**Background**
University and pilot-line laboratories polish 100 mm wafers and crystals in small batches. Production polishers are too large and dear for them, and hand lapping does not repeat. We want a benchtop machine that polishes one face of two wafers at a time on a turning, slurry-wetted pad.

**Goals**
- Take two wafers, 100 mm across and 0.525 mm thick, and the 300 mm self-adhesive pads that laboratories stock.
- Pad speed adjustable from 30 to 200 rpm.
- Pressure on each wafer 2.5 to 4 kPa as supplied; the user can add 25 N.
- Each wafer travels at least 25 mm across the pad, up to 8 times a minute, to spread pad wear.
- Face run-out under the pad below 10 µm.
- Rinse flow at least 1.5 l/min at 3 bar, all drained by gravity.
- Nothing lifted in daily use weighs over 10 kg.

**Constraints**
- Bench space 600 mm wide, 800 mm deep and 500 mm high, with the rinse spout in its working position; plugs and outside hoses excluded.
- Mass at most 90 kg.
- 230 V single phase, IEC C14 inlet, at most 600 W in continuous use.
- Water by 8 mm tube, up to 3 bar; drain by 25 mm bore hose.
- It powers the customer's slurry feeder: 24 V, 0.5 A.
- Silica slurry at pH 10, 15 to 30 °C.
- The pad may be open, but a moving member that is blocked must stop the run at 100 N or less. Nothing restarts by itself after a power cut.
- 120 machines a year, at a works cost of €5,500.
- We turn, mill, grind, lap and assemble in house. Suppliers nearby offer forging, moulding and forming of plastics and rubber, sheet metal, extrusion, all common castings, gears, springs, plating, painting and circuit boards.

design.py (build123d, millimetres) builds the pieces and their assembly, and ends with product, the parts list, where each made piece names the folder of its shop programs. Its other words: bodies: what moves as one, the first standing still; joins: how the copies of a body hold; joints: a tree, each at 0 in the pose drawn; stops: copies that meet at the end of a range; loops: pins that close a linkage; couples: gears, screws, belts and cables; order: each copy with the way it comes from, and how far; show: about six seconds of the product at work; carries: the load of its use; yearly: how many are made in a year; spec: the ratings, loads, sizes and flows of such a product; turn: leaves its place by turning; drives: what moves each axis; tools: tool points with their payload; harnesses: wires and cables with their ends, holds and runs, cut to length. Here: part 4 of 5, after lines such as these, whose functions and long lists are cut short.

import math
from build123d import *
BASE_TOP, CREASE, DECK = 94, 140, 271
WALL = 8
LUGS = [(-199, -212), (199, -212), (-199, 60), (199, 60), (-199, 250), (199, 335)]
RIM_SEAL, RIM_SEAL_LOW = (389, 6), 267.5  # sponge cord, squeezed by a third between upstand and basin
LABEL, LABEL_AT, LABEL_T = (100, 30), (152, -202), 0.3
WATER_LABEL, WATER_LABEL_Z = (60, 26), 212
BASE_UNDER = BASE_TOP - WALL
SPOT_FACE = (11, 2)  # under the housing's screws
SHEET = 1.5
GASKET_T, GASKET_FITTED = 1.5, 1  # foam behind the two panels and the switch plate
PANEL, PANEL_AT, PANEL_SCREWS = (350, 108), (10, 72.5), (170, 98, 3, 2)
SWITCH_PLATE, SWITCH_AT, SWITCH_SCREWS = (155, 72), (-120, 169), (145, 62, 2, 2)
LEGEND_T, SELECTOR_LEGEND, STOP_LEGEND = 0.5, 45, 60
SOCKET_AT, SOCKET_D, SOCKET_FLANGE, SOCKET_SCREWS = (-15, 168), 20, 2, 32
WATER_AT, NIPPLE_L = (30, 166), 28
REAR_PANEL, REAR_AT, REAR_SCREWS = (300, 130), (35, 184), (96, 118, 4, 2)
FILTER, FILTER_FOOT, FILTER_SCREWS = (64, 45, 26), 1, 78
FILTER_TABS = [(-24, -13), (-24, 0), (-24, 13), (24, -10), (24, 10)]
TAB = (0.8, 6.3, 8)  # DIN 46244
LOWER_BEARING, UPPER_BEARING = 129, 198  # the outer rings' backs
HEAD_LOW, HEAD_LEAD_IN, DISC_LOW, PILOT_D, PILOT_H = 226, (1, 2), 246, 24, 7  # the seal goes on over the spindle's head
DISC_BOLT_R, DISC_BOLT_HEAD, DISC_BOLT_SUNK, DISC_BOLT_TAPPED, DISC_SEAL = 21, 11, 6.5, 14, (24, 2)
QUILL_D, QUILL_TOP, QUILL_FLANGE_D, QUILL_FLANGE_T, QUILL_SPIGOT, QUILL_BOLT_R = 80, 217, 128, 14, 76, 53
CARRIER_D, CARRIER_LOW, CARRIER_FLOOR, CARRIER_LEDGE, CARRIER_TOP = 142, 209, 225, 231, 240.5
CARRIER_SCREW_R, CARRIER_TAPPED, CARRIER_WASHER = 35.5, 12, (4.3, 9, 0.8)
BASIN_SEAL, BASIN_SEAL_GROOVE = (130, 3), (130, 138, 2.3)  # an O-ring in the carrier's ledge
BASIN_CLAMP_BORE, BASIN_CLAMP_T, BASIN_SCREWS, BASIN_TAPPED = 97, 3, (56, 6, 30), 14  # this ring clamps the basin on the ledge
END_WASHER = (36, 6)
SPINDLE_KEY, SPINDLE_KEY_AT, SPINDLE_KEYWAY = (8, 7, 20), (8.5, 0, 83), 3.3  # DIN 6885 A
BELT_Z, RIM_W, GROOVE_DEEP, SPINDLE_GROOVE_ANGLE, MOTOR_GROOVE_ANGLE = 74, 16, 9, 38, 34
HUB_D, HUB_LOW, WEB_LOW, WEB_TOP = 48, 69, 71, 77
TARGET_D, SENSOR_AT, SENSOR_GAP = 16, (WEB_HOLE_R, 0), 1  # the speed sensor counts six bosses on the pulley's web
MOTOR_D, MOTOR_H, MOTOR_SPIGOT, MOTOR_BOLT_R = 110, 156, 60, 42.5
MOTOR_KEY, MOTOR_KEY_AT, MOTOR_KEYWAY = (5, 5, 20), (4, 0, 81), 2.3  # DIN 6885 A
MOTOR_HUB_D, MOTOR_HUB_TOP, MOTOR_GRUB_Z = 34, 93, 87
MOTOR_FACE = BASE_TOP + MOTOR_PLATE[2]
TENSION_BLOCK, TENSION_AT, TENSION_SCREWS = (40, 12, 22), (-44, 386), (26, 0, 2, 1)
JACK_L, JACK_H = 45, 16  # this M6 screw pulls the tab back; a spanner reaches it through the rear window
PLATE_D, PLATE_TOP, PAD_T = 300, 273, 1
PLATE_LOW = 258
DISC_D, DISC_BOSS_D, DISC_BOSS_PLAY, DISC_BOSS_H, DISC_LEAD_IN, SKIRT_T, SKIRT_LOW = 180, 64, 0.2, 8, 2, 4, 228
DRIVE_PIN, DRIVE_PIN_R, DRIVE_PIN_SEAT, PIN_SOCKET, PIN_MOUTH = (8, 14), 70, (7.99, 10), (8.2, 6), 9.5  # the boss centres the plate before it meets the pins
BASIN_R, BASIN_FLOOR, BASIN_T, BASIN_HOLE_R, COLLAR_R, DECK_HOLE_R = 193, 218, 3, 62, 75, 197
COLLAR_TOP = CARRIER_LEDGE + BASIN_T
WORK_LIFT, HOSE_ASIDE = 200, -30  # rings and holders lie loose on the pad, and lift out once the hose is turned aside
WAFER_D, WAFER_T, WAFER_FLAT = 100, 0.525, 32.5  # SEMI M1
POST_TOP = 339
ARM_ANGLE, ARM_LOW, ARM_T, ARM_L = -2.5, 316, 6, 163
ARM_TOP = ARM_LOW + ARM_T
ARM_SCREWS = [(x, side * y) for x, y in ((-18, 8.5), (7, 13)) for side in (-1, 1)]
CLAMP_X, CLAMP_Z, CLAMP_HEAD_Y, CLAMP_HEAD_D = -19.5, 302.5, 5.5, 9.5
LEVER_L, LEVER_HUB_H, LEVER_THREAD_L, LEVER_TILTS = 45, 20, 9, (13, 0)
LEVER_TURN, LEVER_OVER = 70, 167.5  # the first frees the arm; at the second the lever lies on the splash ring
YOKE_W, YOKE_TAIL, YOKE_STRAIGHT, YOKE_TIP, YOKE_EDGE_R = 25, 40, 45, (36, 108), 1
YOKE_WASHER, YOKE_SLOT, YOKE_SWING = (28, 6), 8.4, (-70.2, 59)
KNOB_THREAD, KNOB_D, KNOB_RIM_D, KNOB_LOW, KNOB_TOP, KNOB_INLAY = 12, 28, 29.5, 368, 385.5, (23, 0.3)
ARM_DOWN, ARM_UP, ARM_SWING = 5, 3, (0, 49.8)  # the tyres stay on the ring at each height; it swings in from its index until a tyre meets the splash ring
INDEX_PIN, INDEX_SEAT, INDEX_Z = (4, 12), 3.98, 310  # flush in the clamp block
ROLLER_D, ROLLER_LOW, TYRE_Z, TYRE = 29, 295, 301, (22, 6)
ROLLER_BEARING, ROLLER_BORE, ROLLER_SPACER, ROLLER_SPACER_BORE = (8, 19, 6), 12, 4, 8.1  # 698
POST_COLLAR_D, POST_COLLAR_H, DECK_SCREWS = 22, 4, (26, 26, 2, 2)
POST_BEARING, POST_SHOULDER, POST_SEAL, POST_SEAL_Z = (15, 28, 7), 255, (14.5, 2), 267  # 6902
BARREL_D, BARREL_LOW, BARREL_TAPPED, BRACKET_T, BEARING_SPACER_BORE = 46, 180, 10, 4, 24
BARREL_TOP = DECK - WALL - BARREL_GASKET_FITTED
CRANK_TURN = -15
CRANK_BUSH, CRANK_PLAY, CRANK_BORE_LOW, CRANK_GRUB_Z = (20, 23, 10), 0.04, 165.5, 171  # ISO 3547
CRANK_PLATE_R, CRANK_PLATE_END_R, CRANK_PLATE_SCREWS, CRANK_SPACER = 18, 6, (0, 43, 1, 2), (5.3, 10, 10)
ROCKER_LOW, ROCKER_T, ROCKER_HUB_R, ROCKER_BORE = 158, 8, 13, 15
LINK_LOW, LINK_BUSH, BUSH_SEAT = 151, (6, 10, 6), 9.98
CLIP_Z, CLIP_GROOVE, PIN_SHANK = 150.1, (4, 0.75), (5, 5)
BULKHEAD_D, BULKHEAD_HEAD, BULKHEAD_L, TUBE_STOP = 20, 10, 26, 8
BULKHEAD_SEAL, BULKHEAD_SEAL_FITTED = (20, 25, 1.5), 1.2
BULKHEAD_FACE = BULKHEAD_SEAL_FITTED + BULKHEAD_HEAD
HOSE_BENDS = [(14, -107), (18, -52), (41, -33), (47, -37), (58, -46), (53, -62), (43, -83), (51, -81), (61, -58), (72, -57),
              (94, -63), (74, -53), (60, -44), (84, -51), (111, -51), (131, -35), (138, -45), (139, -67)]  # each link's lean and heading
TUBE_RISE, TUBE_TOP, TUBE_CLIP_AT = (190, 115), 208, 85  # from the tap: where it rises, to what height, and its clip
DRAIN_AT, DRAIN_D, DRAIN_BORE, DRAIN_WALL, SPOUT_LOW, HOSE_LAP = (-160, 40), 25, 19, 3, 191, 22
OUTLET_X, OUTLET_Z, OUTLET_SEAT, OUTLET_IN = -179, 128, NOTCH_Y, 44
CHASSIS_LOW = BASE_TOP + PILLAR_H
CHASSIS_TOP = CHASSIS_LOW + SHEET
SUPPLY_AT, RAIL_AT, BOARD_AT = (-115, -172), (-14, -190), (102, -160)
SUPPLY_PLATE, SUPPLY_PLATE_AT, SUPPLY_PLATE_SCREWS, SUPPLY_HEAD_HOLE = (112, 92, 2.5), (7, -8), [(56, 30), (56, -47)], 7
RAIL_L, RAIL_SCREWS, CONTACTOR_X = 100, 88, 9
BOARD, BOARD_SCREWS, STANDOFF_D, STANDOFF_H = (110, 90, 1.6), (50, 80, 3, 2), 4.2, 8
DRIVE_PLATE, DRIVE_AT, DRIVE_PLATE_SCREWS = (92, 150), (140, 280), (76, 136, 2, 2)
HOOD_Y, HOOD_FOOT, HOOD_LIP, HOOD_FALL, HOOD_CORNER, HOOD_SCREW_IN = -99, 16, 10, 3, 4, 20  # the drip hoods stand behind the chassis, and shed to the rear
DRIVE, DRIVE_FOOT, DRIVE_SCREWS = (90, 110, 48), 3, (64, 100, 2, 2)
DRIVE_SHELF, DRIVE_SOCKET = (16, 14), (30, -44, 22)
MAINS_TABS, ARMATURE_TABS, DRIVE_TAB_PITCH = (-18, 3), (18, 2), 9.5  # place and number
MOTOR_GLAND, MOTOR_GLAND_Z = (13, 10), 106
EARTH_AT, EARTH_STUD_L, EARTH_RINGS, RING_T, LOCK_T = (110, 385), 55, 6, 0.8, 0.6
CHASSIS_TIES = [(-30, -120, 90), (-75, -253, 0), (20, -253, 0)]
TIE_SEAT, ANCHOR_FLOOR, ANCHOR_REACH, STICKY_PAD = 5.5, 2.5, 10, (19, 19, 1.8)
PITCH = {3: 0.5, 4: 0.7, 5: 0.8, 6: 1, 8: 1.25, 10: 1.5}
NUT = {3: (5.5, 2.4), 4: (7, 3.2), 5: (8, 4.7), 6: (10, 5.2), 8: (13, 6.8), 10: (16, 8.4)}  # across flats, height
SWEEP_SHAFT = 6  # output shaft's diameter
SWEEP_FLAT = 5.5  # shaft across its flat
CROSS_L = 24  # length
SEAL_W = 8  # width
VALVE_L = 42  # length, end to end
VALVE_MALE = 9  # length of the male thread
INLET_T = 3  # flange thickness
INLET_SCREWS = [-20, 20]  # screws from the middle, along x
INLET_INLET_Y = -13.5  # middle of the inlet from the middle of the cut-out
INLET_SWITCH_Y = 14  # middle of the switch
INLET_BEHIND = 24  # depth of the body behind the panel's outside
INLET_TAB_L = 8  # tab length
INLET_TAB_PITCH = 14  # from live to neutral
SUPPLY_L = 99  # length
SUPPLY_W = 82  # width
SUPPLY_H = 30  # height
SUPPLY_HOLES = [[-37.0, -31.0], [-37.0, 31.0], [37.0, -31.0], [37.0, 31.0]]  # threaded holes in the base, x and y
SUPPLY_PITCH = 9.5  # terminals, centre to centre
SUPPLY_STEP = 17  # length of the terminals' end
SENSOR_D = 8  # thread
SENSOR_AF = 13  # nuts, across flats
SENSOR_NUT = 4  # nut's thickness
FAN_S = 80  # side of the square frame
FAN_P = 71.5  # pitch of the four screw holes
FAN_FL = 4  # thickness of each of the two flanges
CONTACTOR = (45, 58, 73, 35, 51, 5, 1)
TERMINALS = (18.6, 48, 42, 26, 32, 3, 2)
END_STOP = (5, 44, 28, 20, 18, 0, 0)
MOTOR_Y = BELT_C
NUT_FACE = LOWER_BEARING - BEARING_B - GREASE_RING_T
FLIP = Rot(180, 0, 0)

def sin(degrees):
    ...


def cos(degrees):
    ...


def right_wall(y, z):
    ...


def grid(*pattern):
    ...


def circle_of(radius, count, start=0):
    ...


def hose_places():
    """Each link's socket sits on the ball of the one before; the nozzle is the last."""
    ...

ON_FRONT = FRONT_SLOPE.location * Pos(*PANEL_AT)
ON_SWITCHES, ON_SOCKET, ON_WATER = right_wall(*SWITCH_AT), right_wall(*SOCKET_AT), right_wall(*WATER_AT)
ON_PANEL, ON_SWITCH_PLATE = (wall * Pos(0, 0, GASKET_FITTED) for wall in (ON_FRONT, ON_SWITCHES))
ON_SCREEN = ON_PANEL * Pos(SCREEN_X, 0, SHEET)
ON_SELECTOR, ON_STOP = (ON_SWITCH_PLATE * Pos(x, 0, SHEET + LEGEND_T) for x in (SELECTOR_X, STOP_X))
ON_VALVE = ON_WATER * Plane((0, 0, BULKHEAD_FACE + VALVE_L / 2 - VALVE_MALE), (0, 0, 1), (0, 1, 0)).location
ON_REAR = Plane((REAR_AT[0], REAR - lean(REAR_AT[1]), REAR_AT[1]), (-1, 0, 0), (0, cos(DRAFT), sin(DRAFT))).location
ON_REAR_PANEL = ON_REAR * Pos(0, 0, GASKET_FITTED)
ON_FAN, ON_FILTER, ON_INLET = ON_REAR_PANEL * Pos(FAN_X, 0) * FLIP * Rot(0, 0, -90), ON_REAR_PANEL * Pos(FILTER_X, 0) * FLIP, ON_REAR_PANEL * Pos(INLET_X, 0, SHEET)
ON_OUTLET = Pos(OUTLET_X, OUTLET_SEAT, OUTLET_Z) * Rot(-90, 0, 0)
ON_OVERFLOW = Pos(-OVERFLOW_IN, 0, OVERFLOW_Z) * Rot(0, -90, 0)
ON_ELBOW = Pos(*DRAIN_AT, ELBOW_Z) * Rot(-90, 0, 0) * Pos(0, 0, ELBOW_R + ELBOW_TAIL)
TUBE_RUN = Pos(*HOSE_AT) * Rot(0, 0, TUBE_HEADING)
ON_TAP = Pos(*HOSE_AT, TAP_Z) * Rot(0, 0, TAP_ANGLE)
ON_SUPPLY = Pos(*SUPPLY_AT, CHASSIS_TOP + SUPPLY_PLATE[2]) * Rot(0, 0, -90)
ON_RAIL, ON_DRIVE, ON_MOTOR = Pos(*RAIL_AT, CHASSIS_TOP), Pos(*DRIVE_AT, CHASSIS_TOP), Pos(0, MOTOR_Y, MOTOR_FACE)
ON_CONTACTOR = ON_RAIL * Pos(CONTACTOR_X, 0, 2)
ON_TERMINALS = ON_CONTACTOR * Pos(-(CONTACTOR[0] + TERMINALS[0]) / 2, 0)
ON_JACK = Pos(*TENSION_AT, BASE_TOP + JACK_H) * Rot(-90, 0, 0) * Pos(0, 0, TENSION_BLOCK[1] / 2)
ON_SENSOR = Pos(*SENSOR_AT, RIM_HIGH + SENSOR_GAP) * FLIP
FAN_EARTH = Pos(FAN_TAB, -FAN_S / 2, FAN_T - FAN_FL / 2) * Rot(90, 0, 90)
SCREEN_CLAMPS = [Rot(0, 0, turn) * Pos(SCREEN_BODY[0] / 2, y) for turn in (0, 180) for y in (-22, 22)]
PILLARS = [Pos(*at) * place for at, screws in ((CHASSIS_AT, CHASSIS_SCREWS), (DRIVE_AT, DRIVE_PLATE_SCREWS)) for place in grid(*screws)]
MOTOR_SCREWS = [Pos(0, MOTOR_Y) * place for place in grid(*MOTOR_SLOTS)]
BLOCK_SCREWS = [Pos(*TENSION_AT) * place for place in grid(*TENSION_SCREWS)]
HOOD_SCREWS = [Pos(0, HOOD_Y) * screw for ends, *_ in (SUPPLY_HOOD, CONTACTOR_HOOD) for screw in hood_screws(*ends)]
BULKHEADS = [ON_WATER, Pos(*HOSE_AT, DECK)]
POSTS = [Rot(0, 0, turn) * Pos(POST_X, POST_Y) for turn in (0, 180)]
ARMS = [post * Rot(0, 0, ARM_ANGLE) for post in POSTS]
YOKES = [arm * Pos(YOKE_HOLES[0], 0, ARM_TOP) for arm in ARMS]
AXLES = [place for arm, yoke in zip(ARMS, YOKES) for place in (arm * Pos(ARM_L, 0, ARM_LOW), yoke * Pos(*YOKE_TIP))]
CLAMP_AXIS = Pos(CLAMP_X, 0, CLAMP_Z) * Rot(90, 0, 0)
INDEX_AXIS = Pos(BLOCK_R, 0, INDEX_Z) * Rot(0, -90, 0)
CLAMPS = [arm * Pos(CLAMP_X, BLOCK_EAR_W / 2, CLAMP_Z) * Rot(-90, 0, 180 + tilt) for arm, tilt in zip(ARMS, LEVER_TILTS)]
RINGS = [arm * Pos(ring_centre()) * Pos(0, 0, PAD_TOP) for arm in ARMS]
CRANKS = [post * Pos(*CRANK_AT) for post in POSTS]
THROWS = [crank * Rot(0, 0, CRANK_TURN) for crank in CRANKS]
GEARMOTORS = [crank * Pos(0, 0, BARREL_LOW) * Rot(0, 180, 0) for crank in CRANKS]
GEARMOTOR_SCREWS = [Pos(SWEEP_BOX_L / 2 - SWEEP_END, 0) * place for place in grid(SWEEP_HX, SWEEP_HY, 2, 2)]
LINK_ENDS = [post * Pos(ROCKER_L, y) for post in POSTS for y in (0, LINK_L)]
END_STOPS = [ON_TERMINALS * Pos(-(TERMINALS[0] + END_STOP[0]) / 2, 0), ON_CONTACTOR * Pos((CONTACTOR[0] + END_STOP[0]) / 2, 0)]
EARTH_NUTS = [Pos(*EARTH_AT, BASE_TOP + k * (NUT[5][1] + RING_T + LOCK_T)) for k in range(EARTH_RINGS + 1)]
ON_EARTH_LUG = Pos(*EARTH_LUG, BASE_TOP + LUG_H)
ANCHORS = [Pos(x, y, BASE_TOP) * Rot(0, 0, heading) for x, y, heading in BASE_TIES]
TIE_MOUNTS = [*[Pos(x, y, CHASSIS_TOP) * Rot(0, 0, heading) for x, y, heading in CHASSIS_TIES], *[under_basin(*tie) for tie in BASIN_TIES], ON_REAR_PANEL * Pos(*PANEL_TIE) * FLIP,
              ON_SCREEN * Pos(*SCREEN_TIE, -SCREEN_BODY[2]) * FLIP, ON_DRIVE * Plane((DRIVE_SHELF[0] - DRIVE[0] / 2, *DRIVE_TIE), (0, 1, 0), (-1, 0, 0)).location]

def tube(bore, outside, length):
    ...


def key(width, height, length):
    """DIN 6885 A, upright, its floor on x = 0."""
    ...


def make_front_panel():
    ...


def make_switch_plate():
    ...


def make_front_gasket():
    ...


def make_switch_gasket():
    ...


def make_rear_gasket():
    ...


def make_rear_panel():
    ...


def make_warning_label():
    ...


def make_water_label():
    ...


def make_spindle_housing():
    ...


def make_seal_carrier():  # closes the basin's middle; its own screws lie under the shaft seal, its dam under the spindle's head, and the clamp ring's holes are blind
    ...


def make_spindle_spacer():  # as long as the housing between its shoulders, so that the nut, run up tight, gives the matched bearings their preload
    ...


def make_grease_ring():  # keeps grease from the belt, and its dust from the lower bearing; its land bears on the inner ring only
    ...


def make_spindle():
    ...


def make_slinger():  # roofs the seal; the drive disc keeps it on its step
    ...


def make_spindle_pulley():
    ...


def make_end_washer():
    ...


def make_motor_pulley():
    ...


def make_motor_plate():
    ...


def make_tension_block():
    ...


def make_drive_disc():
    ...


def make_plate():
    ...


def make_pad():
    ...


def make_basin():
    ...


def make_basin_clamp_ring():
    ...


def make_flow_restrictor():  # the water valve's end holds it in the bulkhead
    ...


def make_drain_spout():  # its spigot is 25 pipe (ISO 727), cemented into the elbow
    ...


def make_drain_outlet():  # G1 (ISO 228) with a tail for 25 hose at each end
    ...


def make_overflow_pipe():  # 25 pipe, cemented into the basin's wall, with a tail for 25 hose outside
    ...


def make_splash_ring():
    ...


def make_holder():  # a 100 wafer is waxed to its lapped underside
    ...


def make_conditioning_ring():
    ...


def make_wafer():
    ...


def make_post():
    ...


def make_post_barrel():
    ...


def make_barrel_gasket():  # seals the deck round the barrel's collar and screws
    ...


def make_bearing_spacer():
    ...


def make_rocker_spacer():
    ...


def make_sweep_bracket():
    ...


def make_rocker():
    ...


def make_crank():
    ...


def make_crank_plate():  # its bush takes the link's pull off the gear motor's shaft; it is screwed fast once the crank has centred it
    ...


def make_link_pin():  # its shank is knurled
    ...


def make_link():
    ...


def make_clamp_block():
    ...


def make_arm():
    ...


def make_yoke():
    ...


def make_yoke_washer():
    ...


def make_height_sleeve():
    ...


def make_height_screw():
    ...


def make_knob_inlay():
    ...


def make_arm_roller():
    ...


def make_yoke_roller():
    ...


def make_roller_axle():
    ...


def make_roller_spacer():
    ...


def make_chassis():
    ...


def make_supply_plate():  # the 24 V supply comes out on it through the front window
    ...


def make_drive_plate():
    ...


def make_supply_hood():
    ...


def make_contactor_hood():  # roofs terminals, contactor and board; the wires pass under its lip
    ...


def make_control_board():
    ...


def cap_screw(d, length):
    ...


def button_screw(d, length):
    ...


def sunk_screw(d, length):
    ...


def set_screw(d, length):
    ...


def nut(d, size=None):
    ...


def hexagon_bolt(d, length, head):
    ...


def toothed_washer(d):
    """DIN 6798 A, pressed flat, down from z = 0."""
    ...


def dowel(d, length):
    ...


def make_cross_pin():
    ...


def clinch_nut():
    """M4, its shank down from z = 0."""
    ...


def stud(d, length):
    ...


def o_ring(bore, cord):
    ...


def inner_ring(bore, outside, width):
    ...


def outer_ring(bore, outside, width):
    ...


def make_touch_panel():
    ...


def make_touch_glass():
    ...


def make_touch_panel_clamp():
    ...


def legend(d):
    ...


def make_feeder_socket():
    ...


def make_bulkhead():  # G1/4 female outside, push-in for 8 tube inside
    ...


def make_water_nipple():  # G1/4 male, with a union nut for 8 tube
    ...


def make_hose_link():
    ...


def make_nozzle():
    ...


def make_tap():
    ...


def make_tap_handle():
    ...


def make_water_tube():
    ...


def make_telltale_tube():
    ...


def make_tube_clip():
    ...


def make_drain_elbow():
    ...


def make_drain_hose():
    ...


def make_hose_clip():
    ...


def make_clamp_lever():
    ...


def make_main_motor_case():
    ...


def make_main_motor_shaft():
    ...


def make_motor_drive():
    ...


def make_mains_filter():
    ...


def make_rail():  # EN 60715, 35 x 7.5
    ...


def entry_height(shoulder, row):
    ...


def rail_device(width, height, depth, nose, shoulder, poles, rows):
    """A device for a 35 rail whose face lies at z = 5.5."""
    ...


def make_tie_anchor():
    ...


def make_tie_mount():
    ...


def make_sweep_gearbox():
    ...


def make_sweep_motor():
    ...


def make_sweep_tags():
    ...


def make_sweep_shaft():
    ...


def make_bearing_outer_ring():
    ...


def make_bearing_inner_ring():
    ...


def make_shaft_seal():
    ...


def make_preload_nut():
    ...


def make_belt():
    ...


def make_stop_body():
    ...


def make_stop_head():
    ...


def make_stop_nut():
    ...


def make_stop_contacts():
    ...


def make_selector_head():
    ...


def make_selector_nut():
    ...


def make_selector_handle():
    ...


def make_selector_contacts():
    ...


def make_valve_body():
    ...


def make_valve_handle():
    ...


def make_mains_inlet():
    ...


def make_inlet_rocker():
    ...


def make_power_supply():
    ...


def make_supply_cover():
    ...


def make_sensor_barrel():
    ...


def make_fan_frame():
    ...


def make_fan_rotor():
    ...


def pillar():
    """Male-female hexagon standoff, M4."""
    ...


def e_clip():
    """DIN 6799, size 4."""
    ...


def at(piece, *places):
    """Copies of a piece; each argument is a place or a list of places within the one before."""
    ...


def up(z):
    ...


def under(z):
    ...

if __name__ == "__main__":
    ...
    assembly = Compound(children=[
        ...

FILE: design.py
        *at(cap_screw(6, 20), [Pos(*lug) for lug in LUGS], under(BASE_UNDER + SPOT_FACE[1])),  # Housing screw
        *at(make_warning_label(), [Pos(side * LABEL_AT[0], LABEL_AT[1], DECK) for side in (-1, 1)]),  # Warning label
        right_wall(WATER_AT[0], WATER_LABEL_Z) * make_water_label(),  # Water label

        Location() * make_spindle_housing(),  # Spindle housing
        *at(cap_screw(8, 25), up(BASE_TOP + QUILL_FLANGE_T), circle_of(QUILL_BOLT_R, 4, 45)),  # Spindle housing screw
        Location() * make_spindle(),  # Spindle
        *at(make_bearing_outer_ring(), [up(UPPER_BEARING), under(LOWER_BEARING)]),  # Spindle bearing outer
        *at(make_bearing_inner_ring(), [up(UPPER_BEARING), under(LOWER_BEARING)]),  # Spindle bearing inner
        up(LOWER_BEARING) * make_spindle_spacer(),  # Spindle spacer
        up(NUT_FACE) * make_grease_ring(),  # Grease ring
        under(NUT_FACE) * make_preload_nut(),  # Preload nut
        Location() * make_seal_carrier(),  # Seal carrier
        *at(tube(*CARRIER_WASHER), up(CARRIER_FLOOR), circle_of(CARRIER_SCREW_R, 4, 45)),  # Carrier washer
        *at(cap_screw(4, 16), up(CARRIER_FLOOR + CARRIER_WASHER[2]), circle_of(CARRIER_SCREW_R, 4, 45)),  # Carrier screw
        up(CARRIER_TOP - SEAL_W) * make_shaft_seal(),  # Shaft seal
        Location() * make_telltale_tube(),  # Telltale tube
        up(CARRIER_LEDGE - BASIN_SEAL_GROOVE[2] / 2) * o_ring(*BASIN_SEAL),  # Basin gasket
        Location() * make_slinger(),  # Slinger
        Pos(*SPINDLE_KEY_AT) * key(*SPINDLE_KEY),  # Spindle key
        Location() * make_spindle_pulley(),  # Spindle pulley
        under(HUB_LOW - END_WASHER[1]) * make_end_washer(),  # End washer
        under(HUB_LOW - END_WASHER[1]) * sunk_screw(8, 20),  # End screw
        up(BELT_Z) * Rot(0, 0, 90) * make_belt(),  # Belt
        Pos(0, MOTOR_Y, BASE_TOP) * make_motor_plate(),  # Motor plate
        *at(tube(8.4, 16, 1.6), MOTOR_SCREWS, up(MOTOR_FACE)),  # Motor plate washer
        *at(cap_screw(8, 20), MOTOR_SCREWS, up(MOTOR_FACE + 1.6)),  # Motor plate screw
        Pos(*TENSION_AT, BASE_TOP) * make_tension_block(),  # Tension block
        *at(cap_screw(6, 30), BLOCK_SCREWS, up(BASE_TOP + TENSION_BLOCK[2])),  # Tension block screw
        ON_JACK * hexagon_bolt(6, JACK_L, 4),  # Jack screw
        ON_MOTOR * make_main_motor_case(),  # Main motor case
        Pos(0, MOTOR_Y) * make_main_motor_shaft(),  # Main motor shaft
        *at(sunk_screw(6, 16), Pos(0, MOTOR_Y) * under(BASE_TOP), circle_of(MOTOR_BOLT_R, 4, 45)),  # Motor screw
        Pos(0, MOTOR_Y) * Pos(*MOTOR_KEY_AT) * key(*MOTOR_KEY),  # Motor key

        Pos(0, MOTOR_Y) * make_motor_pulley(),  # Motor pulley
        Pos(MOTOR_KEY_AT[0] + MOTOR_KEY[1] + 8, MOTOR_Y, MOTOR_GRUB_Z) * Rot(0, 90, 0) * set_screw(5, 8),  # Motor pulley screw

        Location() * make_basin(),  # Basin
        up(RIM_SEAL_LOW + RIM_SEAL[1] / 2) * o_ring(*RIM_SEAL),  # Rim seal
        up(COLLAR_TOP) * make_basin_clamp_ring(),  # Basin clamp ring
        *at(button_screw(4, 16), up(COLLAR_TOP + BASIN_CLAMP_T), circle_of(*BASIN_SCREWS)),  # Basin screw
        Location() * make_splash_ring(),  # Splash ring
        up(DISC_LOW + 0.4 * DISC_SEAL[1]) * o_ring(*DISC_SEAL),  # Disc seal
        Location() * make_drive_disc(),  # Drive disc
        *at(cap_screw(6, 25), up(PLATE_LOW + DISC_BOSS_H - DISC_BOLT_SUNK), circle_of(DISC_BOLT_R, 4, 45)),  # Disc screw
        *at(dowel(*DRIVE_PIN), up(PLATE_LOW - DRIVE_PIN_SEAT[1]), circle_of(DRIVE_PIN_R, 3)),  # Drive pin
        up(PLATE_LOW) * make_plate(),  # Plate
        up(PLATE_TOP) * make_pad(),  # Pad
        *at(make_conditioning_ring(), RINGS),  # Conditioning ring
        *at(make_holder(), RINGS, up(WAFER_T)),  # Holder
        *at(make_wafer(), RINGS),  # Wafer

        *at(make_post_barrel(), POSTS),  # Post barrel
        *at(make_barrel_gasket(), POSTS, up(BARREL_TOP)),  # Barrel gasket
        *at(sunk_screw(4, 16), POSTS, up(DECK), grid(*DECK_SCREWS)),  # Deck screw
        *at(make_post(), ARMS),  # Post
        *at(o_ring(*POST_SEAL), POSTS, up(POST_SEAL_Z)),  # Post seal
        *at(outer_ring(*POST_BEARING), POSTS, [under(POST_SHOULDER), up(BARREL_LOW)]),  # Post bearing outer
        *at(inner_ring(*POST_BEARING), POSTS, [under(POST_SHOULDER), up(BARREL_LOW)]),  # Post bearing inner
        *at(make_bearing_spacer(), POSTS, up(BARREL_LOW + POST_BEARING[2])),  # Bearing spacer
        *at(make_sweep_bracket(), POSTS, up(BARREL_LOW - BRACKET_T)),  # Sweep bracket
        *at(cap_screw(4, 12), POSTS, under(BARREL_LOW - BRACKET_T), grid(*DECK_SCREWS)),  # Bracket screw
        *at(make_sweep_gearbox(), GEARMOTORS),  # Sweep gearbox
        *at(make_sweep_motor(), GEARMOTORS),  # Sweep motor
        *at(make_sweep_tags(), GEARMOTORS),  # Sweep motor tags
        *at(make_sweep_shaft(), GEARMOTORS, Rot(0, 0, -CRANK_TURN)),  # Sweep shaft
        *at(sunk_screw(3, 8), CRANKS, GEARMOTOR_SCREWS, under(BARREL_LOW - BRACKET_T)),  # Gearbox screw
        *at(make_crank(), THROWS),  # Crank
        *at(set_screw(4, 6), THROWS, Pos(SWEEP_SHAFT / 2 - SWEEP_FLAT - 6, 0, CRANK_GRUB_Z) * Rot(0, -90, 0)),  # Crank screw
        *at(make_crank_plate(), CRANKS, up(ROCKER_LOW)),  # Crank plate
        *at(tube(*CRANK_BUSH), CRANKS, up(ROCKER_LOW)),  # Crank bush
        *at(tube(*CRANK_SPACER), CRANKS, up(ROCKER_LOW + ROCKER_T), grid(*CRANK_PLATE_SCREWS)),  # Crank plate spacer
        *at(cap_screw(5, 20), CRANKS, up(BARREL_LOW), grid(*CRANK_PLATE_SCREWS)),  # Crank plate screw
        *at(make_rocker_spacer(), POSTS, up(ROCKER_LOW + ROCKER_T)),  # Rocker spacer
        *at(make_rocker(), POSTS, up(ROCKER_LOW)),  # Rocker
        *at(make_cross_pin(), POSTS, Pos(0, -CROSS_L / 2, ROCKER_LOW + ROCKER_T / 2) * Rot(90, 0, 90)),  # Cross pin
        *at(make_link_pin(), LINK_ENDS),  # Link pin
        *at(make_link(), LINK_ENDS[::2], up(LINK_LOW)),  # Link
        *at(tube(*LINK_BUSH), LINK_ENDS, up(LINK_LOW)),  # Link bush
        *at(e_clip(), LINK_ENDS, up(CLIP_Z)),  # Link clip

        *at(make_clamp_block(), ARMS),  # Clamp block
        *at(dowel(*INDEX_PIN), ARMS, INDEX_AXIS),  # Index pin
        *at(cap_screw(5, 25), ARMS, CLAMP_AXIS, up(CLAMP_HEAD_Y)),  # Clamp screw
        *at(make_clamp_lever(), CLAMPS),  # Clamp lever
        *at(make_height_sleeve(), ARMS),  # Height sleeve
        *at(make_height_screw(), ARMS),  # Height screw
        *at(make_knob_inlay(), ARMS, up(KNOB_TOP - KNOB_INLAY[1])),  # Knob inlay
        *at(make_arm(), ARMS, up(ARM_LOW)),  # Arm
        *at(cap_screw(3, 12), ARMS, [Pos(*screw, ARM_TOP) for screw in ARM_SCREWS]),  # Arm screw
        *at(make_yoke(), YOKES),  # Yoke
        *at(make_yoke_washer(), YOKES, up(ARM_T)),  # Yoke washer
        *at(cap_screw(8, 18), YOKES, up(ARM_T + YOKE_WASHER[1])),  # Yoke screw
        *at(make_arm_roller(), AXLES[::2]),  # Arm roller
        *at(make_yoke_roller(), AXLES[1::2]),  # Yoke roller
        *at(o_ring(*TYRE), [Pos(axle.position.X, axle.position.Y, TYRE_Z) for axle in AXLES]),  # Tyre
        *at(outer_ring(*ROLLER_BEARING), AXLES, under(-ROLLER_SPACER), [up(0), up(ROLLER_BEARING[2])]),  # Roller bearing outer
        *at(inner_ring(*ROLLER_BEARING), AXLES, under(-ROLLER_SPACER), [up(0), up(ROLLER_BEARING[2])]),  # Roller bearing inner
        *at(make_roller_axle(), AXLES),  # Roller axle
        *at(make_roller_spacer(), AXLES, FLIP),  # Roller spacer
        *at(nut(8), AXLES, up(ARM_T)),  # Axle nut

        *at(make_bulkhead(), BULKHEADS, up(BULKHEAD_SEAL_FITTED)),  # Bulkhead
        *at(tube(*BULKHEAD_SEAL), BULKHEADS),  # Bulkhead seal
        *at(nut(BULKHEAD_D, (24, 3)), BULKHEADS, under(-WALL)),  # Bulkhead nut
        ON_WATER * under(BULKHEAD_FACE - VALVE_MALE) * make_flow_restrictor(),  # Flow restrictor
        ON_VALVE * make_valve_body(),  # Water valve
        ON_VALVE * make_valve_handle(),  # Water valve handle
        ON_VALVE * Pos(VALVE_L / 2, 0) * Rot(0, 90, 0) * make_water_nipple(),  # Water nipple
        Location() * make_water_tube(),  # Water tube
        TUBE_RUN * Pos(TUBE_CLIP_AT, 0) * under(BASIN_FLOOR - BASIN_T) * make_tube_clip(),  # Tube clip
        ON_TAP * make_tap(),  # Tap
        ON_TAP * make_tap_handle(),  # Tap handle
        *at(make_hose_link(), hose_places()[:-1]),  # Hose link
        hose_places()[-1] * make_nozzle(),  # Nozzle
        Pos(*DRAIN_AT) * make_drain_spout(),  # Drain spout
        Pos(*DRAIN_AT) * make_drain_elbow(),  # Drain elbow
        ON_OVERFLOW * make_overflow_pipe(),  # Overflow pipe
        ON_OUTLET * make_drain_outlet(),  # Drain outlet
        Location() * make_drain_hose(),  # Drain hose
        *at(make_hose_clip(), [ON_ELBOW * under(-7), ON_OUTLET * up(7 - OUTLET_IN)]),  # Hose clip

        ON_PANEL * up(-GASKET_T) * make_front_gasket(),  # Front gasket
        ON_PANEL * make_front_panel(),  # Front panel
        *at(button_screw(4, 10), ON_PANEL * up(SHEET), grid(*PANEL_SCREWS)),  # Front panel screw
        ON_SCREEN * make_touch_panel(),  # Touch panel
        ON_SCREEN * make_touch_glass(),  # Touch glass
        *at(make_touch_panel_clamp(), ON_SCREEN, SCREEN_CLAMPS),  # Touch panel clamp
        ON_SWITCH_PLATE * up(-GASKET_T) * make_switch_gasket(),  # Switch gasket
        ON_SWITCH_PLATE * make_switch_plate(),  # Switch plate
        *at(button_screw(3, 8), ON_SWITCH_PLATE * up(SHEET), grid(*SWITCH_SCREWS)),  # Switch plate screw
        ON_SELECTOR * legend(SELECTOR_LEGEND),  # Selector legend
        ON_SELECTOR * make_selector_head(),  # Selector head
        ON_SELECTOR * make_selector_handle(),  # Selector handle
        ON_SELECTOR * make_selector_nut(),  # Selector nut
        ON_SELECTOR * make_selector_contacts(),  # Selector contacts
        ON_STOP * legend(STOP_LEGEND),  # Stop legend
        ON_STOP * make_stop_body(),  # Stop body
        ON_STOP * make_stop_head(),  # Stop head
        ON_STOP * make_stop_nut(),  # Stop nut
        ON_STOP * make_stop_contacts(),  # Stop contacts
        ON_SOCKET * make_feeder_socket(),  # Feeder socket
        *at(button_screw(3, 8), ON_SOCKET * up(SOCKET_FLANGE), grid(0, SOCKET_SCREWS, 1, 2)),  # Socket screw

        ON_REAR_PANEL * up(-GASKET_T) * make_rear_gasket(),  # Rear gasket
        ON_REAR_PANEL * make_rear_panel(),  # Rear panel
        *at(button_screw(4, 10), ON_REAR_PANEL * up(SHEET), grid(*REAR_SCREWS)),  # Rear panel screw
        ON_INLET * make_mains_inlet(),  # Mains inlet
        ON_INLET * make_inlet_rocker(),  # Mains rocker
        *at(sunk_screw(3, 10), ON_INLET, [Pos(x, 0, INLET_T + 0.16) for x in INLET_SCREWS]),  # Inlet screw
        *at(nut(3), ON_INLET, [Pos(x, 0) for x in INLET_SCREWS], under(-SHEET)),  # Inlet nut
        ON_FILTER * make_mains_filter(),  # Mains filter
        *at(button_screw(4, 8), ON_FILTER, grid(FILTER_SCREWS, 0, 2, 1), under(-SHEET)),  # Filter screw
        *at(nut(4), ON_FILTER, grid(FILTER_SCREWS, 0, 2, 1), up(FILTER_FOOT + LOCK_T)),  # Filter nut
        *at(toothed_washer(4), ON_FILTER, grid(FILTER_SCREWS, 0, 2, 1), up(FILTER_FOOT + LOCK_T)),  # Filter lock washer
        ON_FAN * make_fan_frame(),  # Fan frame
        ON_FAN * make_fan_rotor(),  # Fan rotor
        *at(button_screw(4, 10), ON_FAN, grid(FAN_P, FAN_P, 2, 2), under(-SHEET)),  # Fan screw
        *at(nut(4), ON_FAN, grid(FAN_P, FAN_P, 2, 2), up(FAN_FL)),  # Fan nut

        *at(pillar(), PILLARS, up(BASE_TOP)),  # Pillar
        *at(button_screw(4, 8), PILLARS, up(CHASSIS_TOP)),  # Pillar screw
        up(CHASSIS_LOW) * make_chassis(),  # Chassis
        ON_SUPPLY * make_power_supply(),  # Power supply
        ON_SUPPLY * make_supply_cover(),  # Supply cover
        ON_SUPPLY * up(-SUPPLY_PLATE[2]) * make_supply_plate(),  # Supply plate
        *at(button_screw(3, 4), ON_SUPPLY, [Pos(*hole) for hole in SUPPLY_HOLES], under(-SUPPLY_PLATE[2])),  # Supply screw
        *at(button_screw(4, 8), ON_SUPPLY, [Pos(*hole) for hole in SUPPLY_PLATE_SCREWS]),  # Supply plate screw
        *at(clinch_nut(), ON_SUPPLY, [Pos(*hole) for hole in SUPPLY_PLATE_SCREWS], under(-SUPPLY_PLATE[2] - SHEET)),  # Supply plate nut
        ON_RAIL * make_rail(),  # Rail
        *at(button_screw(4, 8), ON_RAIL, grid(RAIL_SCREWS, 0, 2, 1), up(1)),  # Rail screw
        *at(nut(4), ON_RAIL, grid(RAIL_SCREWS, 0, 2, 1), under(-SHEET)),  # Rail nut
        ON_CONTACTOR * rail_device(*CONTACTOR),  # Contactor
        ON_TERMINALS * rail_device(*TERMINALS),  # Terminal block
        *at(rail_device(*END_STOP), END_STOPS),  # End stop
        *at(tube(3, STANDOFF_D, STANDOFF_H), Pos(*BOARD_AT, CHASSIS_LOW), grid(*BOARD_SCREWS)),  # Board standoff
        Pos(*BOARD_AT, CHASSIS_LOW + STANDOFF_H) * make_control_board(),  # Control board
        *at(button_screw(3, 6), Pos(*BOARD_AT, CHASSIS_LOW + STANDOFF_H + BOARD[2]), grid(*BOARD_SCREWS)),  # Board screw
        Pos(0, HOOD_Y, BASE_TOP) * make_supply_hood(),  # Supply hood
        Pos(0, HOOD_Y, BASE_TOP) * make_contactor_hood(),  # Contactor hood
        *at(button_screw(4, 8), HOOD_SCREWS, up(BASE_TOP + SHEET)),  # Hood screw
        Pos(*DRIVE_AT, CHASSIS_LOW) * make_drive_plate(),  # Drive plate
        ON_DRIVE * make_motor_drive(),  # Motor drive
        *at(button_screw(4, 10), Pos(*DRIVE_AT), grid(*DRIVE_SCREWS), up(CHASSIS_TOP + DRIVE_FOOT)),  # Drive screw
        *at(nut(4), Pos(*DRIVE_AT), grid(*DRIVE_SCREWS), under(CHASSIS_LOW)),  # Drive nut
        ON_SENSOR * make_sensor_barrel(),  # Speed sensor
        Pos(*SENSOR_AT, BASE_TOP) * nut(SENSOR_D, (SENSOR_AF, SENSOR_NUT)),  # Sensor nut
        Pos(*EARTH_AT, BASE_UNDER + EARTH_STUD_L) * stud(5, EARTH_STUD_L),  # Earth stud
        *at(nut(5), EARTH_NUTS),  # Earth nut
        *at(toothed_washer(5), [*EARTH_NUTS[1:], ON_EARTH_LUG * up(RING_T + LOCK_T)]),  # Earth lock washer
        ON_EARTH_LUG * up(RING_T + LOCK_T) * cap_screw(5, 12),  # Earth screw
        *at(make_tie_anchor(), ANCHORS),  # Tie anchor
        *at(button_screw(4, 8), ANCHORS, up(ANCHOR_FLOOR)),  # Anchor screw
        *at(make_tie_mount(), TIE_MOUNTS),  # Tie mount
    ])


ABOVE, BELOW = (0, 0, 1), (0, 0, -1)
STATIONS = (1, 2)
STAINLESS = "stainless steel"


def made(name, material, finish, **more):
    return {name: {"folder": name.lower().replace(" ", "_"), "material": material, "finish": finish, **more}}


def standard(size, *names, **more):
    return {name: {"bought": size, **more} for name in names}


def unit(sold_as, *parts):
    """A bought unit; each part is name, material, finish, grams and its threads."""
    return {name: {"bought": sold_as, "material": material, "finish": finish, "grams": grams, **({"threads": threads} if threads else {})}
            for name, material, finish, grams, *threads in parts}


def thread(male, d, pitch, z0, z1, place=Location()):
    return {"male": male, "d": d, "pitch": pitch, "from": point(place, z=z0), "to": point(place, z=z1)}


def point(place, x=0, y=0, z=0):
    return tuple((place * Pos(x, y, z)).position)


def way(place, x=0, y=0, z=0):
    return tuple((place * Pos(x, y, z)).position - place.position)


def some(name, count, group=1):
    """The copies of a piece that belong to one station, roller or other group."""
    return [f"{name}-{count * (group - 1) + k + 1}" for k in range(count)]


def each(number, *names):
    return [f"{name}-{number}" for name in names]


def put(copies, side=None, travel=40, **more):
    return {"put": [copies] if isinstance(copies, str) else copies, **({"from": side, "travel": travel} if side else {}), **more}


def group(name, *steps):
    return {"group": name, "steps": list(steps)}


def joint(name, kind, on, place, z=0, **more):
    return {"name": name, "type": kind, "on": on, "moves": name, "at": point(place, z=z), "axis": way(place, z=1), **more}


def wheel(k):
    return f"{'Arm' if k % 2 else 'Yoke'} roller-{(k + 1) // 2}"


def axle(k):
    return [*each(k, "Roller axle", "Roller spacer", "Axle nut"), *some("Roller bearing inner", 2, k)]


def station_bodies(n):
    rollers = (2 * n - 1, 2 * n)
    return {
        f"crank {n}": [*each(n, "Sweep shaft", "Crank", "Crank screw"), *each(2 * n, "Link pin", "Link clip")],
        f"link {n}": [f"Link-{n}", *some("Link bush", 2, n)],
        f"sweep {n}": [*each(n, "Post", "Post seal", "Rocker", "Rocker spacer", "Cross pin"), *some("Post bearing inner", 2, n), *each(2 * n - 1, "Link pin", "Link clip")],
        f"arm {n}": [*each(n, "Clamp block", "Index pin", "Clamp screw", "Height sleeve", "Arm", "Yoke washer", "Yoke screw"), *some("Arm screw", 4, n), *axle(2 * n - 1)],
        f"yoke {n}": [f"Yoke-{n}", *axle(2 * n)],
        f"height knob {n}": each(n, "Height screw", "Knob inlay"),
        f"clamp {n}": [f"Clamp lever-{n}"],
        **{f"roller {k}": [wheel(k), f"Tyre-{k}", *some("Roller bearing outer", 2, k)] for k in rollers},
        f"ring {n}": [f"Conditioning ring-{n}"],
        f"holder {n}": [f"Holder-{n}"],
        f"wafer {n}": [f"Wafer-{n}"],
    }


def station_joints(n):
    post, ring = POSTS[n - 1], RINGS[n - 1]
    return [
        joint(f"crank {n}", "hinge", "frame", CRANKS[n - 1], BARREL_LOW),
        joint(f"link {n}", "hinge", f"crank {n}", LINK_ENDS[2 * n - 1], LINK_LOW + 3),
        joint(f"sweep {n}", "hinge", "frame", post, POST_SHOULDER),
        joint(f"arm {n}", "turn-slide", f"sweep {n}", post, CLAMP_Z, range={"slide": [-ARM_DOWN, ARM_UP], "turn": list(ARM_SWING)},
              after={f"clamp {n}": LEVER_TURN}, holds_by=each(n, "Clamp block", "Post")),  # the slide is the knob's travel; the freed arm also lifts right off the post
        joint(f"height knob {n}", "hinge", f"sweep {n}", post, POST_TOP, range=[-360 * ARM_UP, 360 * ARM_DOWN], lifts_off=True),  # its tip stands on the post
        joint(f"clamp {n}", "screw", f"arm {n}", CLAMPS[n - 1], pitch=PITCH[5], range=[0, LEVER_OVER - LEVER_TILTS[n - 1]]),
        joint(f"yoke {n}", "turn-slide", f"arm {n}", YOKES[n - 1] * Rot(-90, 0, 0), about=ABOVE, range={"slide": [0, YOKE_TAIL], "turn": list(YOKE_SWING)},
              holds_by=each(n, "Yoke washer", "Yoke")),  # a key slackens its screw first, which also fits the arm's second hole
        *[joint(f"roller {k}", "hinge", f"{bar} {n}", AXLES[k - 1], -10) for k, bar in ((2 * n - 1, "arm"), (2 * n, "yoke"))],
        # Ring and holder have no axle: they lie on the pad, which spins them and drags them against the rollers, so that they follow the sweep
        joint(f"holder {n}", "turn-slide", f"sweep {n}", ring, range={"slide": [0, WORK_LIFT]}, loose=True, after={"hose.turn": HOSE_ASIDE}),
        joint(f"wafer {n}", "slide", f"holder {n}", ring * FLIP, range=[0, 5], loose=True, after={f"holder {n}.slide": WORK_LIFT}),  # wax holds it until it is warmed
        joint(f"ring {n}", "turn-slide", f"sweep {n}", ring, range={"slide": [0, WORK_LIFT]}, loose=True, after={"hose.turn": HOSE_ASIDE}),
    ]


def station_joins(n):
    pair = (2 * n - 1, 2 * n)
    return [
        *[[f"Post bearing inner-{k}", f"Post-{n}", "press"] for k in pair],
        *[[f"Link bush-{k}", f"Link-{n}", "press"] for k in pair],
        [f"Link pin-{2 * n - 1}", f"Rocker-{n}", "press"], [f"Link pin-{2 * n}", f"Crank-{n}", "press"],
        [*each(n, "Cross pin", "Rocker"), "press"], [*each(n, "Cross pin", "Post"), "press"],
        [*each(n, "Crank bush", "Crank plate"), "press"], [*each(n, "Index pin", "Clamp block"), "press"], [*each(n, "Knob inlay", "Height screw"), "glue"],
        *[[ring, wheel(k), "press"] for k in pair for ring in some("Roller bearing outer", 2, k)],
    ]


def sweep_steps(n):
    post, first, second = POSTS[n - 1], 2 * n - 1, 2 * n
    return [
        group(f"crank {n}", put(f"Crank-{n}"), put(f"Link pin-{second}", BELOW)),
        group(f"rocker {n}", put(f"Rocker-{n}"), put(f"Link pin-{first}", BELOW)),
        group(f"link {n}", put(f"Link-{n}"), put(some("Link bush", 2, n), BELOW)),
        group(f"crank plate {n}", put(f"Crank plate-{n}"), put(f"Crank bush-{n}", ABOVE)),
        group(f"gear motor {n}", put(f"Sweep bracket-{n}"), put(each(n, "Sweep gearbox", "Sweep motor", "Sweep motor tags", "Sweep shaft"), ABOVE),
              put(some("Gearbox screw", 4, n), BELOW), put(f"@crank {n}", BELOW), put(f"Crank screw-{n}", way(THROWS[n - 1], x=-1), 12),
              put(some("Crank plate spacer", 2, n), BELOW), put(f"@crank plate {n}", BELOW), put(some("Crank plate screw", 2, n), ABOVE)),
        group(f"post {n}", put(f"Post-{n}"), put(f"Post seal-{n}", ABOVE, 90), put(each(first, "Post bearing outer", "Post bearing inner"), BELOW, 110),
              put(f"Bearing spacer-{n}", BELOW, 100), put(each(second, "Post bearing outer", "Post bearing inner"), BELOW)),
        group(f"sweep unit {n}", put(f"Post barrel-{n}"), put(f"@post {n}", BELOW, 170), put(f"@gear motor {n}", BELOW, 60),
              put(some("Bracket screw", 4, n), BELOW), put(f"Rocker spacer-{n}", BELOW), put(f"@rocker {n}", BELOW), put(f"Cross pin-{n}", way(post, y=-1)),
              put(f"@link {n}", BELOW), put(some("Link clip", 2, n), way(post, x=-1), 12), put(f"Barrel gasket-{n}", ABOVE, 90)),
    ]


def arm_steps(n):
    arm, rollers = ARMS[n - 1], (2 * n - 1, 2 * n)
    return [
        *[group(f"roller {k}", put(wheel(k)), *[put(each(b, "Roller bearing outer", "Roller bearing inner"), BELOW) for b in (2 * k - 1, 2 * k)],
                put(f"Tyre-{k}", BELOW), put(f"Roller axle-{k}", BELOW, 50), put(f"Roller spacer-{k}", ABOVE)) for k in rollers],
        group(f"arm {n}", put(f"Clamp block-{n}"), put(f"Index pin-{n}", way(arm, x=1)),
              put(f"Clamp screw-{n}", way(arm, y=-1)), put(f"Clamp lever-{n}", way(arm, y=1)), put(f"Height sleeve-{n}", ABOVE),
              put(f"Arm-{n}", ABOVE, 60), put(some("Arm screw", 4, n), ABOVE, 60), put(f"Height screw-{n}", ABOVE), put(f"Knob inlay-{n}", ABOVE),
              put(f"Yoke-{n}", ABOVE), put(f"Yoke washer-{n}", ABOVE), put(f"Yoke screw-{n}", ABOVE),
              *[put(f"@roller {k}", BELOW) for k in rollers], put(some("Axle nut", 2, n), ABOVE)),
        put(f"@arm {n}", ABOVE, 70),
        put(f"Conditioning ring-{n}", ABOVE, 80),
        put(f"Wafer-{n}", ABOVE, 80),
        put(f"Holder-{n}", ABOVE, 80),
    ]


HOSE = ["Tap-1", *some("Hose link", len(HOSE_BENDS) - 1), "Nozzle-1"]
FRONT_OUT, SIDE_OUT, REAR_OUT = (way(place, z=1) for place in (ON_FRONT, ON_SWITCHES, ON_REAR))
FRONT_IN, SIDE_IN, REAR_IN = (way(place, z=-1) for place in (ON_FRONT, ON_SWITCHES, ON_REAR))

# Wiring
#   Supply          Source                                    Load or input                           Harness
#   230 V 2 A       inlet, fuse T4A, two-pole switch          mains filter, 2 A                       Inlet
#                   filter                                    terminal block                          Mains
#                   terminal block                            24 V supply 0.3 A; contactor            Chassis mains; Contactor mains
#                   contactor, poles 1 and 2                  motor drive 1.8 A; fan 0.1 A            Mains
#   180 V DC 2 A    motor drive                               main motor                              Main motor
#   24 V DC 1.2 A   24 V supply                               board J1, fuse 2 A                      24 V
#                   board J3                                  stop button, selector's ON and START    Switches
#                   board J2, behind both switches and K1     contactor's coil 0.15 A                 Contactor
#                   board J5, behind the relay K1             sweep motors 0.15 A; feeder 0.5 A       Housing
#                   board J4, with RS-485                     touch panel 0.2 A                       Touch panel
#                   board J6                                  speed sensor, six pulses a turn         Speed sensor
#   0 to 10 V       board J7                                  motor drive's speed input               Speed reference
#   Earth           inlet                                     stud in the base                        Earth
#                   stud, a ring and a nut for each           terminal block; motor                   Mains; Main motor
#                   stud                                      filter; fan; housing, with its panels   Filter earth; Fan earth; Housing earth
#                   terminal block, a clamp for each          rail; drive; supply; the 24 V's minus   Mains; Chassis mains; 24 V
# START pulls in the contactor and the board's relay K1, which then holds both. The stop button, OFF, a loss of mains or the controller drops them until the next START.

MOUNTS = some("Tie mount", len(TIE_MOUNTS))
MOUNTS_ON = {"Chassis-1": MOUNTS[:len(CHASSIS_TIES)], "Basin-1": MOUNTS[len(CHASSIS_TIES):-3], "Rear panel-1": [MOUNTS[-3]], "Touch panel-1": [MOUNTS[-2]], "Motor drive-1": [MOUNTS[-1]]}
DRIP_LOOP = (78, -88, 118)  # the wires from under the basin hang down to here, behind the hood, before they rise to the board
LIVE, NEUTRAL, EARTH = "0.75 mm2 brown", "0.75 mm2 blue", "0.75 mm2 green-yellow"


def end(on, by, place, spot, out=(0, 0, 1), row=(1, 0, 0), **more):
    return {"on": on, "by": by, "at": point(place, *spot), "out": way(place, *out), "row": way(place, *row), **more}


def plug(reference, **more):
    return {"board": "Control board-1", "ref": reference, **more}


def entries(on, place, device, side, row=0, **poles):
    """Ferrules in a rail device's front (-1) or rear (1), in its upper (0) or lower (1) row, by the poles' numbers from the left."""
    width, height, *_, shoulder, count, _ = device
    spots = {pin: Vector((pole - (count + 1) / 2) * width / count, side * height / 2, entry_height(shoulder, row)) for pin, pole in poles.items()}
    return end(on, "ferrule", place, sum(spots.values(), Vector()) / len(spots), (0, side, 0), pins={pin: point(place, *spot) for pin, spot in spots.items()})


def contactor(side, **poles):
    return entries("Contactor-1", ON_CONTACTOR, CONTACTOR, side, **poles)


def terminals(side, row, *pins):
    return entries("Terminal block-1", ON_TERMINALS, TERMINALS, side, row, **{pin: pole for pole, pin in enumerate(("PE", "N", "L"), 1) if pin in pins})


def supply(middle):
    """Forks under the supply's screws, which count L, N, PE, minus, plus."""
    spot = ((SUPPLY_L - SUPPLY_STEP) / 2, 3 - SUPPLY_W / 2 + (middle - 0.5) * SUPPLY_PITCH, SUPPLY_H - 13)
    return end("Power supply-1", "fork M4", ON_SUPPLY, spot, (1, 0, 0), (0, 1, 0), pitch=SUPPLY_PITCH)


def drive_tabs(tabs):
    spot = ((DRIVE_SHELF[0] - DRIVE[0]) / 2, tabs[0], DRIVE_SHELF[1] + TAB[2] / 2)
    return end("Motor drive-1", "spade 6.3", ON_DRIVE, spot, row=(0, 1, 0), pitch=DRIVE_TAB_PITCH)

def filter_tabs(first, last):
    (x, y0), (_, y1) = FILTER_TABS[first], FILTER_TABS[last]
    return end("Mains filter-1", "spade 6.3", ON_FILTER, (x, (y0 + y1) / 2, FILTER[2] + TAB[2] / 2), row=(0, 1, 0), **({"pitch": y1 - y0} if y1 > y0 else {}))


def inlet_tabs(y, **more):
    return end("Mains inlet-1", "spade 4.8", ON_INLET, (0, y, -INLET_BEHIND - INLET_TAB_L / 2), (0, 0, -1), **more)


def earth_ring(k, heading, **more):
    return end("Earth stud-1", "ring M5", EARTH_NUTS[k], (0, 0, NUT[5][1]), (cos(heading), sin(heading), 0), (0, 0, 1), **more)


def anchor(k, bundle):
    return {"tie": f"Tie anchor-{k}", "at": point(ANCHORS[k - 1], ANCHOR_REACH, 0, TIE_SEAT + bundle / 2), "along": way(ANCHORS[k - 1], 1)}


def breakout(k, along):
    return {"at": point(ANCHORS[k - 1], along, 0, 9), "along": way(ANCHORS[k - 1], 1)}


def mount(k, bundle):
    return {"tie": f"Tie mount-{k}", "at": point(TIE_MOUNTS[k - 1], 0, 0, TIE_SEAT + bundle / 2), "along": way(TIE_MOUNTS[k - 1], 1)}


HARNESSES = [
    {"name": "Inlet", "after": "Fan nut-4",
     "ends": {"inlet": inlet_tabs(INLET_SWITCH_Y, pitch=INLET_TAB_PITCH), "filter": filter_tabs(0, 2)},
     "runs": [["inlet", 75, "filter"]],
     "wires": [["L", "inlet.1", "filter.1", LIVE, 2], ["N", "inlet.2", "filter.2", NEUTRAL, 2]]},
    {"name": "Earth", "after": "Pillar screw-1",  # first on the stud, under a nut of its own
     "ends": {"inlet": inlet_tabs(INLET_INLET_Y + 2), "stud": earth_ring(0, 0)},
     "runs": [["stud", 125, (140, 370, 110), "inlet"]],
     "wires": [["PE", "inlet.1", "stud.1", "1.5 mm2 green-yellow"]]},
    {"name": "Mains", "after": "Earth nut-2",
     "ends": {"filter": filter_tabs(3, 4), "stud": earth_ring(1, -135), "drive": drive_tabs(MAINS_TABS),
              "fan": end("Fan frame-1", "lead", ON_FAN, (0, -FAN_S / 2, FAN_FL / 2), (0, -1, 0)),  # behind the contactor, so that it never restarts by itself
              "block": terminals(1, 0, "PE", "N", "L"), "lower": terminals(1, 1, "PE"), "contactor": contactor(1, T1=1, T2=2)},
     "holds": {"chassis": mount(1, 7), "left": anchor(1, 7), "middle": anchor(2, 7), "across": anchor(7, 7), "right": anchor(3, 7), "rear": anchor(4, 5),
               "to_drive": breakout(3, -12), "to_stud": breakout(4, 40), "panel": mount(8, 4)},
     "runs": [["block", 48, "chassis"], ["lower", 48, "chassis"], ["contactor", 53, "chassis"],
              {"via": ["chassis", 128, "left", 100, "middle", 115, "across", 115, "right", 22, "to_drive", 69, "rear", 30, "to_stud"], "cover": "ties"},
              ["to_drive", 115, (75, 272, 125), (80, 262, 160), "drive"], ["to_stud", 135, "filter"], ["to_stud", 30, "stud"],
              ["drive", 240, (115, 268, 180), (125, 320, 215), "panel", 85, "fan"]],
     "wires": [["L", "filter.1", "block.L", LIVE, 2], ["N", "filter.2", "block.N", NEUTRAL, 2],
               ["PE", "stud.1", "block.PE", EARTH], ["PE", "lower.PE", "drive.3", EARTH],
               ["L_RUN", "contactor.T1", "drive.1", LIVE, 1.9], ["N_RUN", "contactor.T2", "drive.2", NEUTRAL, 1.9],
               ["L_RUN", "drive.1", "fan.1", "AWG22 black", 0.1], ["N_RUN", "drive.2", "fan.2", "AWG22 black", 0.1]]},
    {"name": "Main motor", "after": "Earth nut-3",
     "ends": {"motor": end("Main motor case-1", "lead", ON_MOTOR, (MOTOR_D / 2 + MOTOR_GLAND[1], 0, MOTOR_GLAND_Z), (1, 0, 0), (0, 1, 0)),
              "drive": drive_tabs(ARMATURE_TABS), "stud": earth_ring(2, -80)},
     "holds": {"side": mount(10, 2.3)},
     "runs": [{"via": ["motor", 95, "drive"], "cover": "sleeve"}, ["motor", 105, "side", 70, "stud"]],
     "wires": [["PE", "stud.1", "motor.3", EARTH], ["A+", "drive.1", "motor.1", "0.75 mm2 red", 2], ["A-", "drive.2", "motor.2", "0.75 mm2 black", 2]]},
    {"name": "Filter earth", "after": "Earth nut-4",
     "ends": {"stud": earth_ring(3, 180), "can": filter_tabs(1, 1)},
     "runs": [["stud", 115, "can"]],
     "wires": [["PE", "stud.1", "can.1", EARTH]]},
    {"name": "Fan earth", "after": "Earth nut-5",
     "ends": {"stud": earth_ring(4, -150), "fan": end("Fan frame-1", "spade 6.3", ON_FAN * FAN_EARTH, (0, 0, TAB[2] / 2), row=(0, 1, 0))},
     "runs": [["stud", 135, "fan"]],
     "wires": [["PE", "stud.1", "fan.1", EARTH]]},
    {"name": "Housing earth", "after": "Earth screw-1",
     "ends": {"housing": end("Earth screw-1", "ring M5", ON_EARTH_LUG, (0, 0, 0), (-1, 0, 0), (0, 0, 1)), "stud": earth_ring(5, -20, after="Earth nut-7")},
     "runs": [["housing", 110, (155, 365, 145), "stud"]],
     "wires": [["PE", "stud.1", "housing.1", "1.5 mm2 green-yellow"]]},
    {"name": "Chassis mains", "after": "Board screw-1",
     "ends": {"block": terminals(-1, 1, "PE", "N", "L"), "supply": supply(2)},
     "runs": [{"via": ["block", 130, "supply"], "cover": "ties"}],
     "wires": [["L", "block.L", "supply.1", LIVE, 0.3], ["N", "block.N", "supply.2", NEUTRAL, 0.3], ["PE", "block.PE", "supply.3", EARTH]]},
    {"name": "Contactor mains", "after": "Board screw-1",
     "ends": {"block": terminals(-1, 0, "N", "L"), "contactor": contactor(-1, L1=1, L2=2)},
     "runs": [["block", 45, "contactor"]],
     "wires": [["L", "block.L", "contactor.L1", LIVE, 1.9], ["N", "block.N", "contactor.L2", NEUTRAL, 1.9]]},
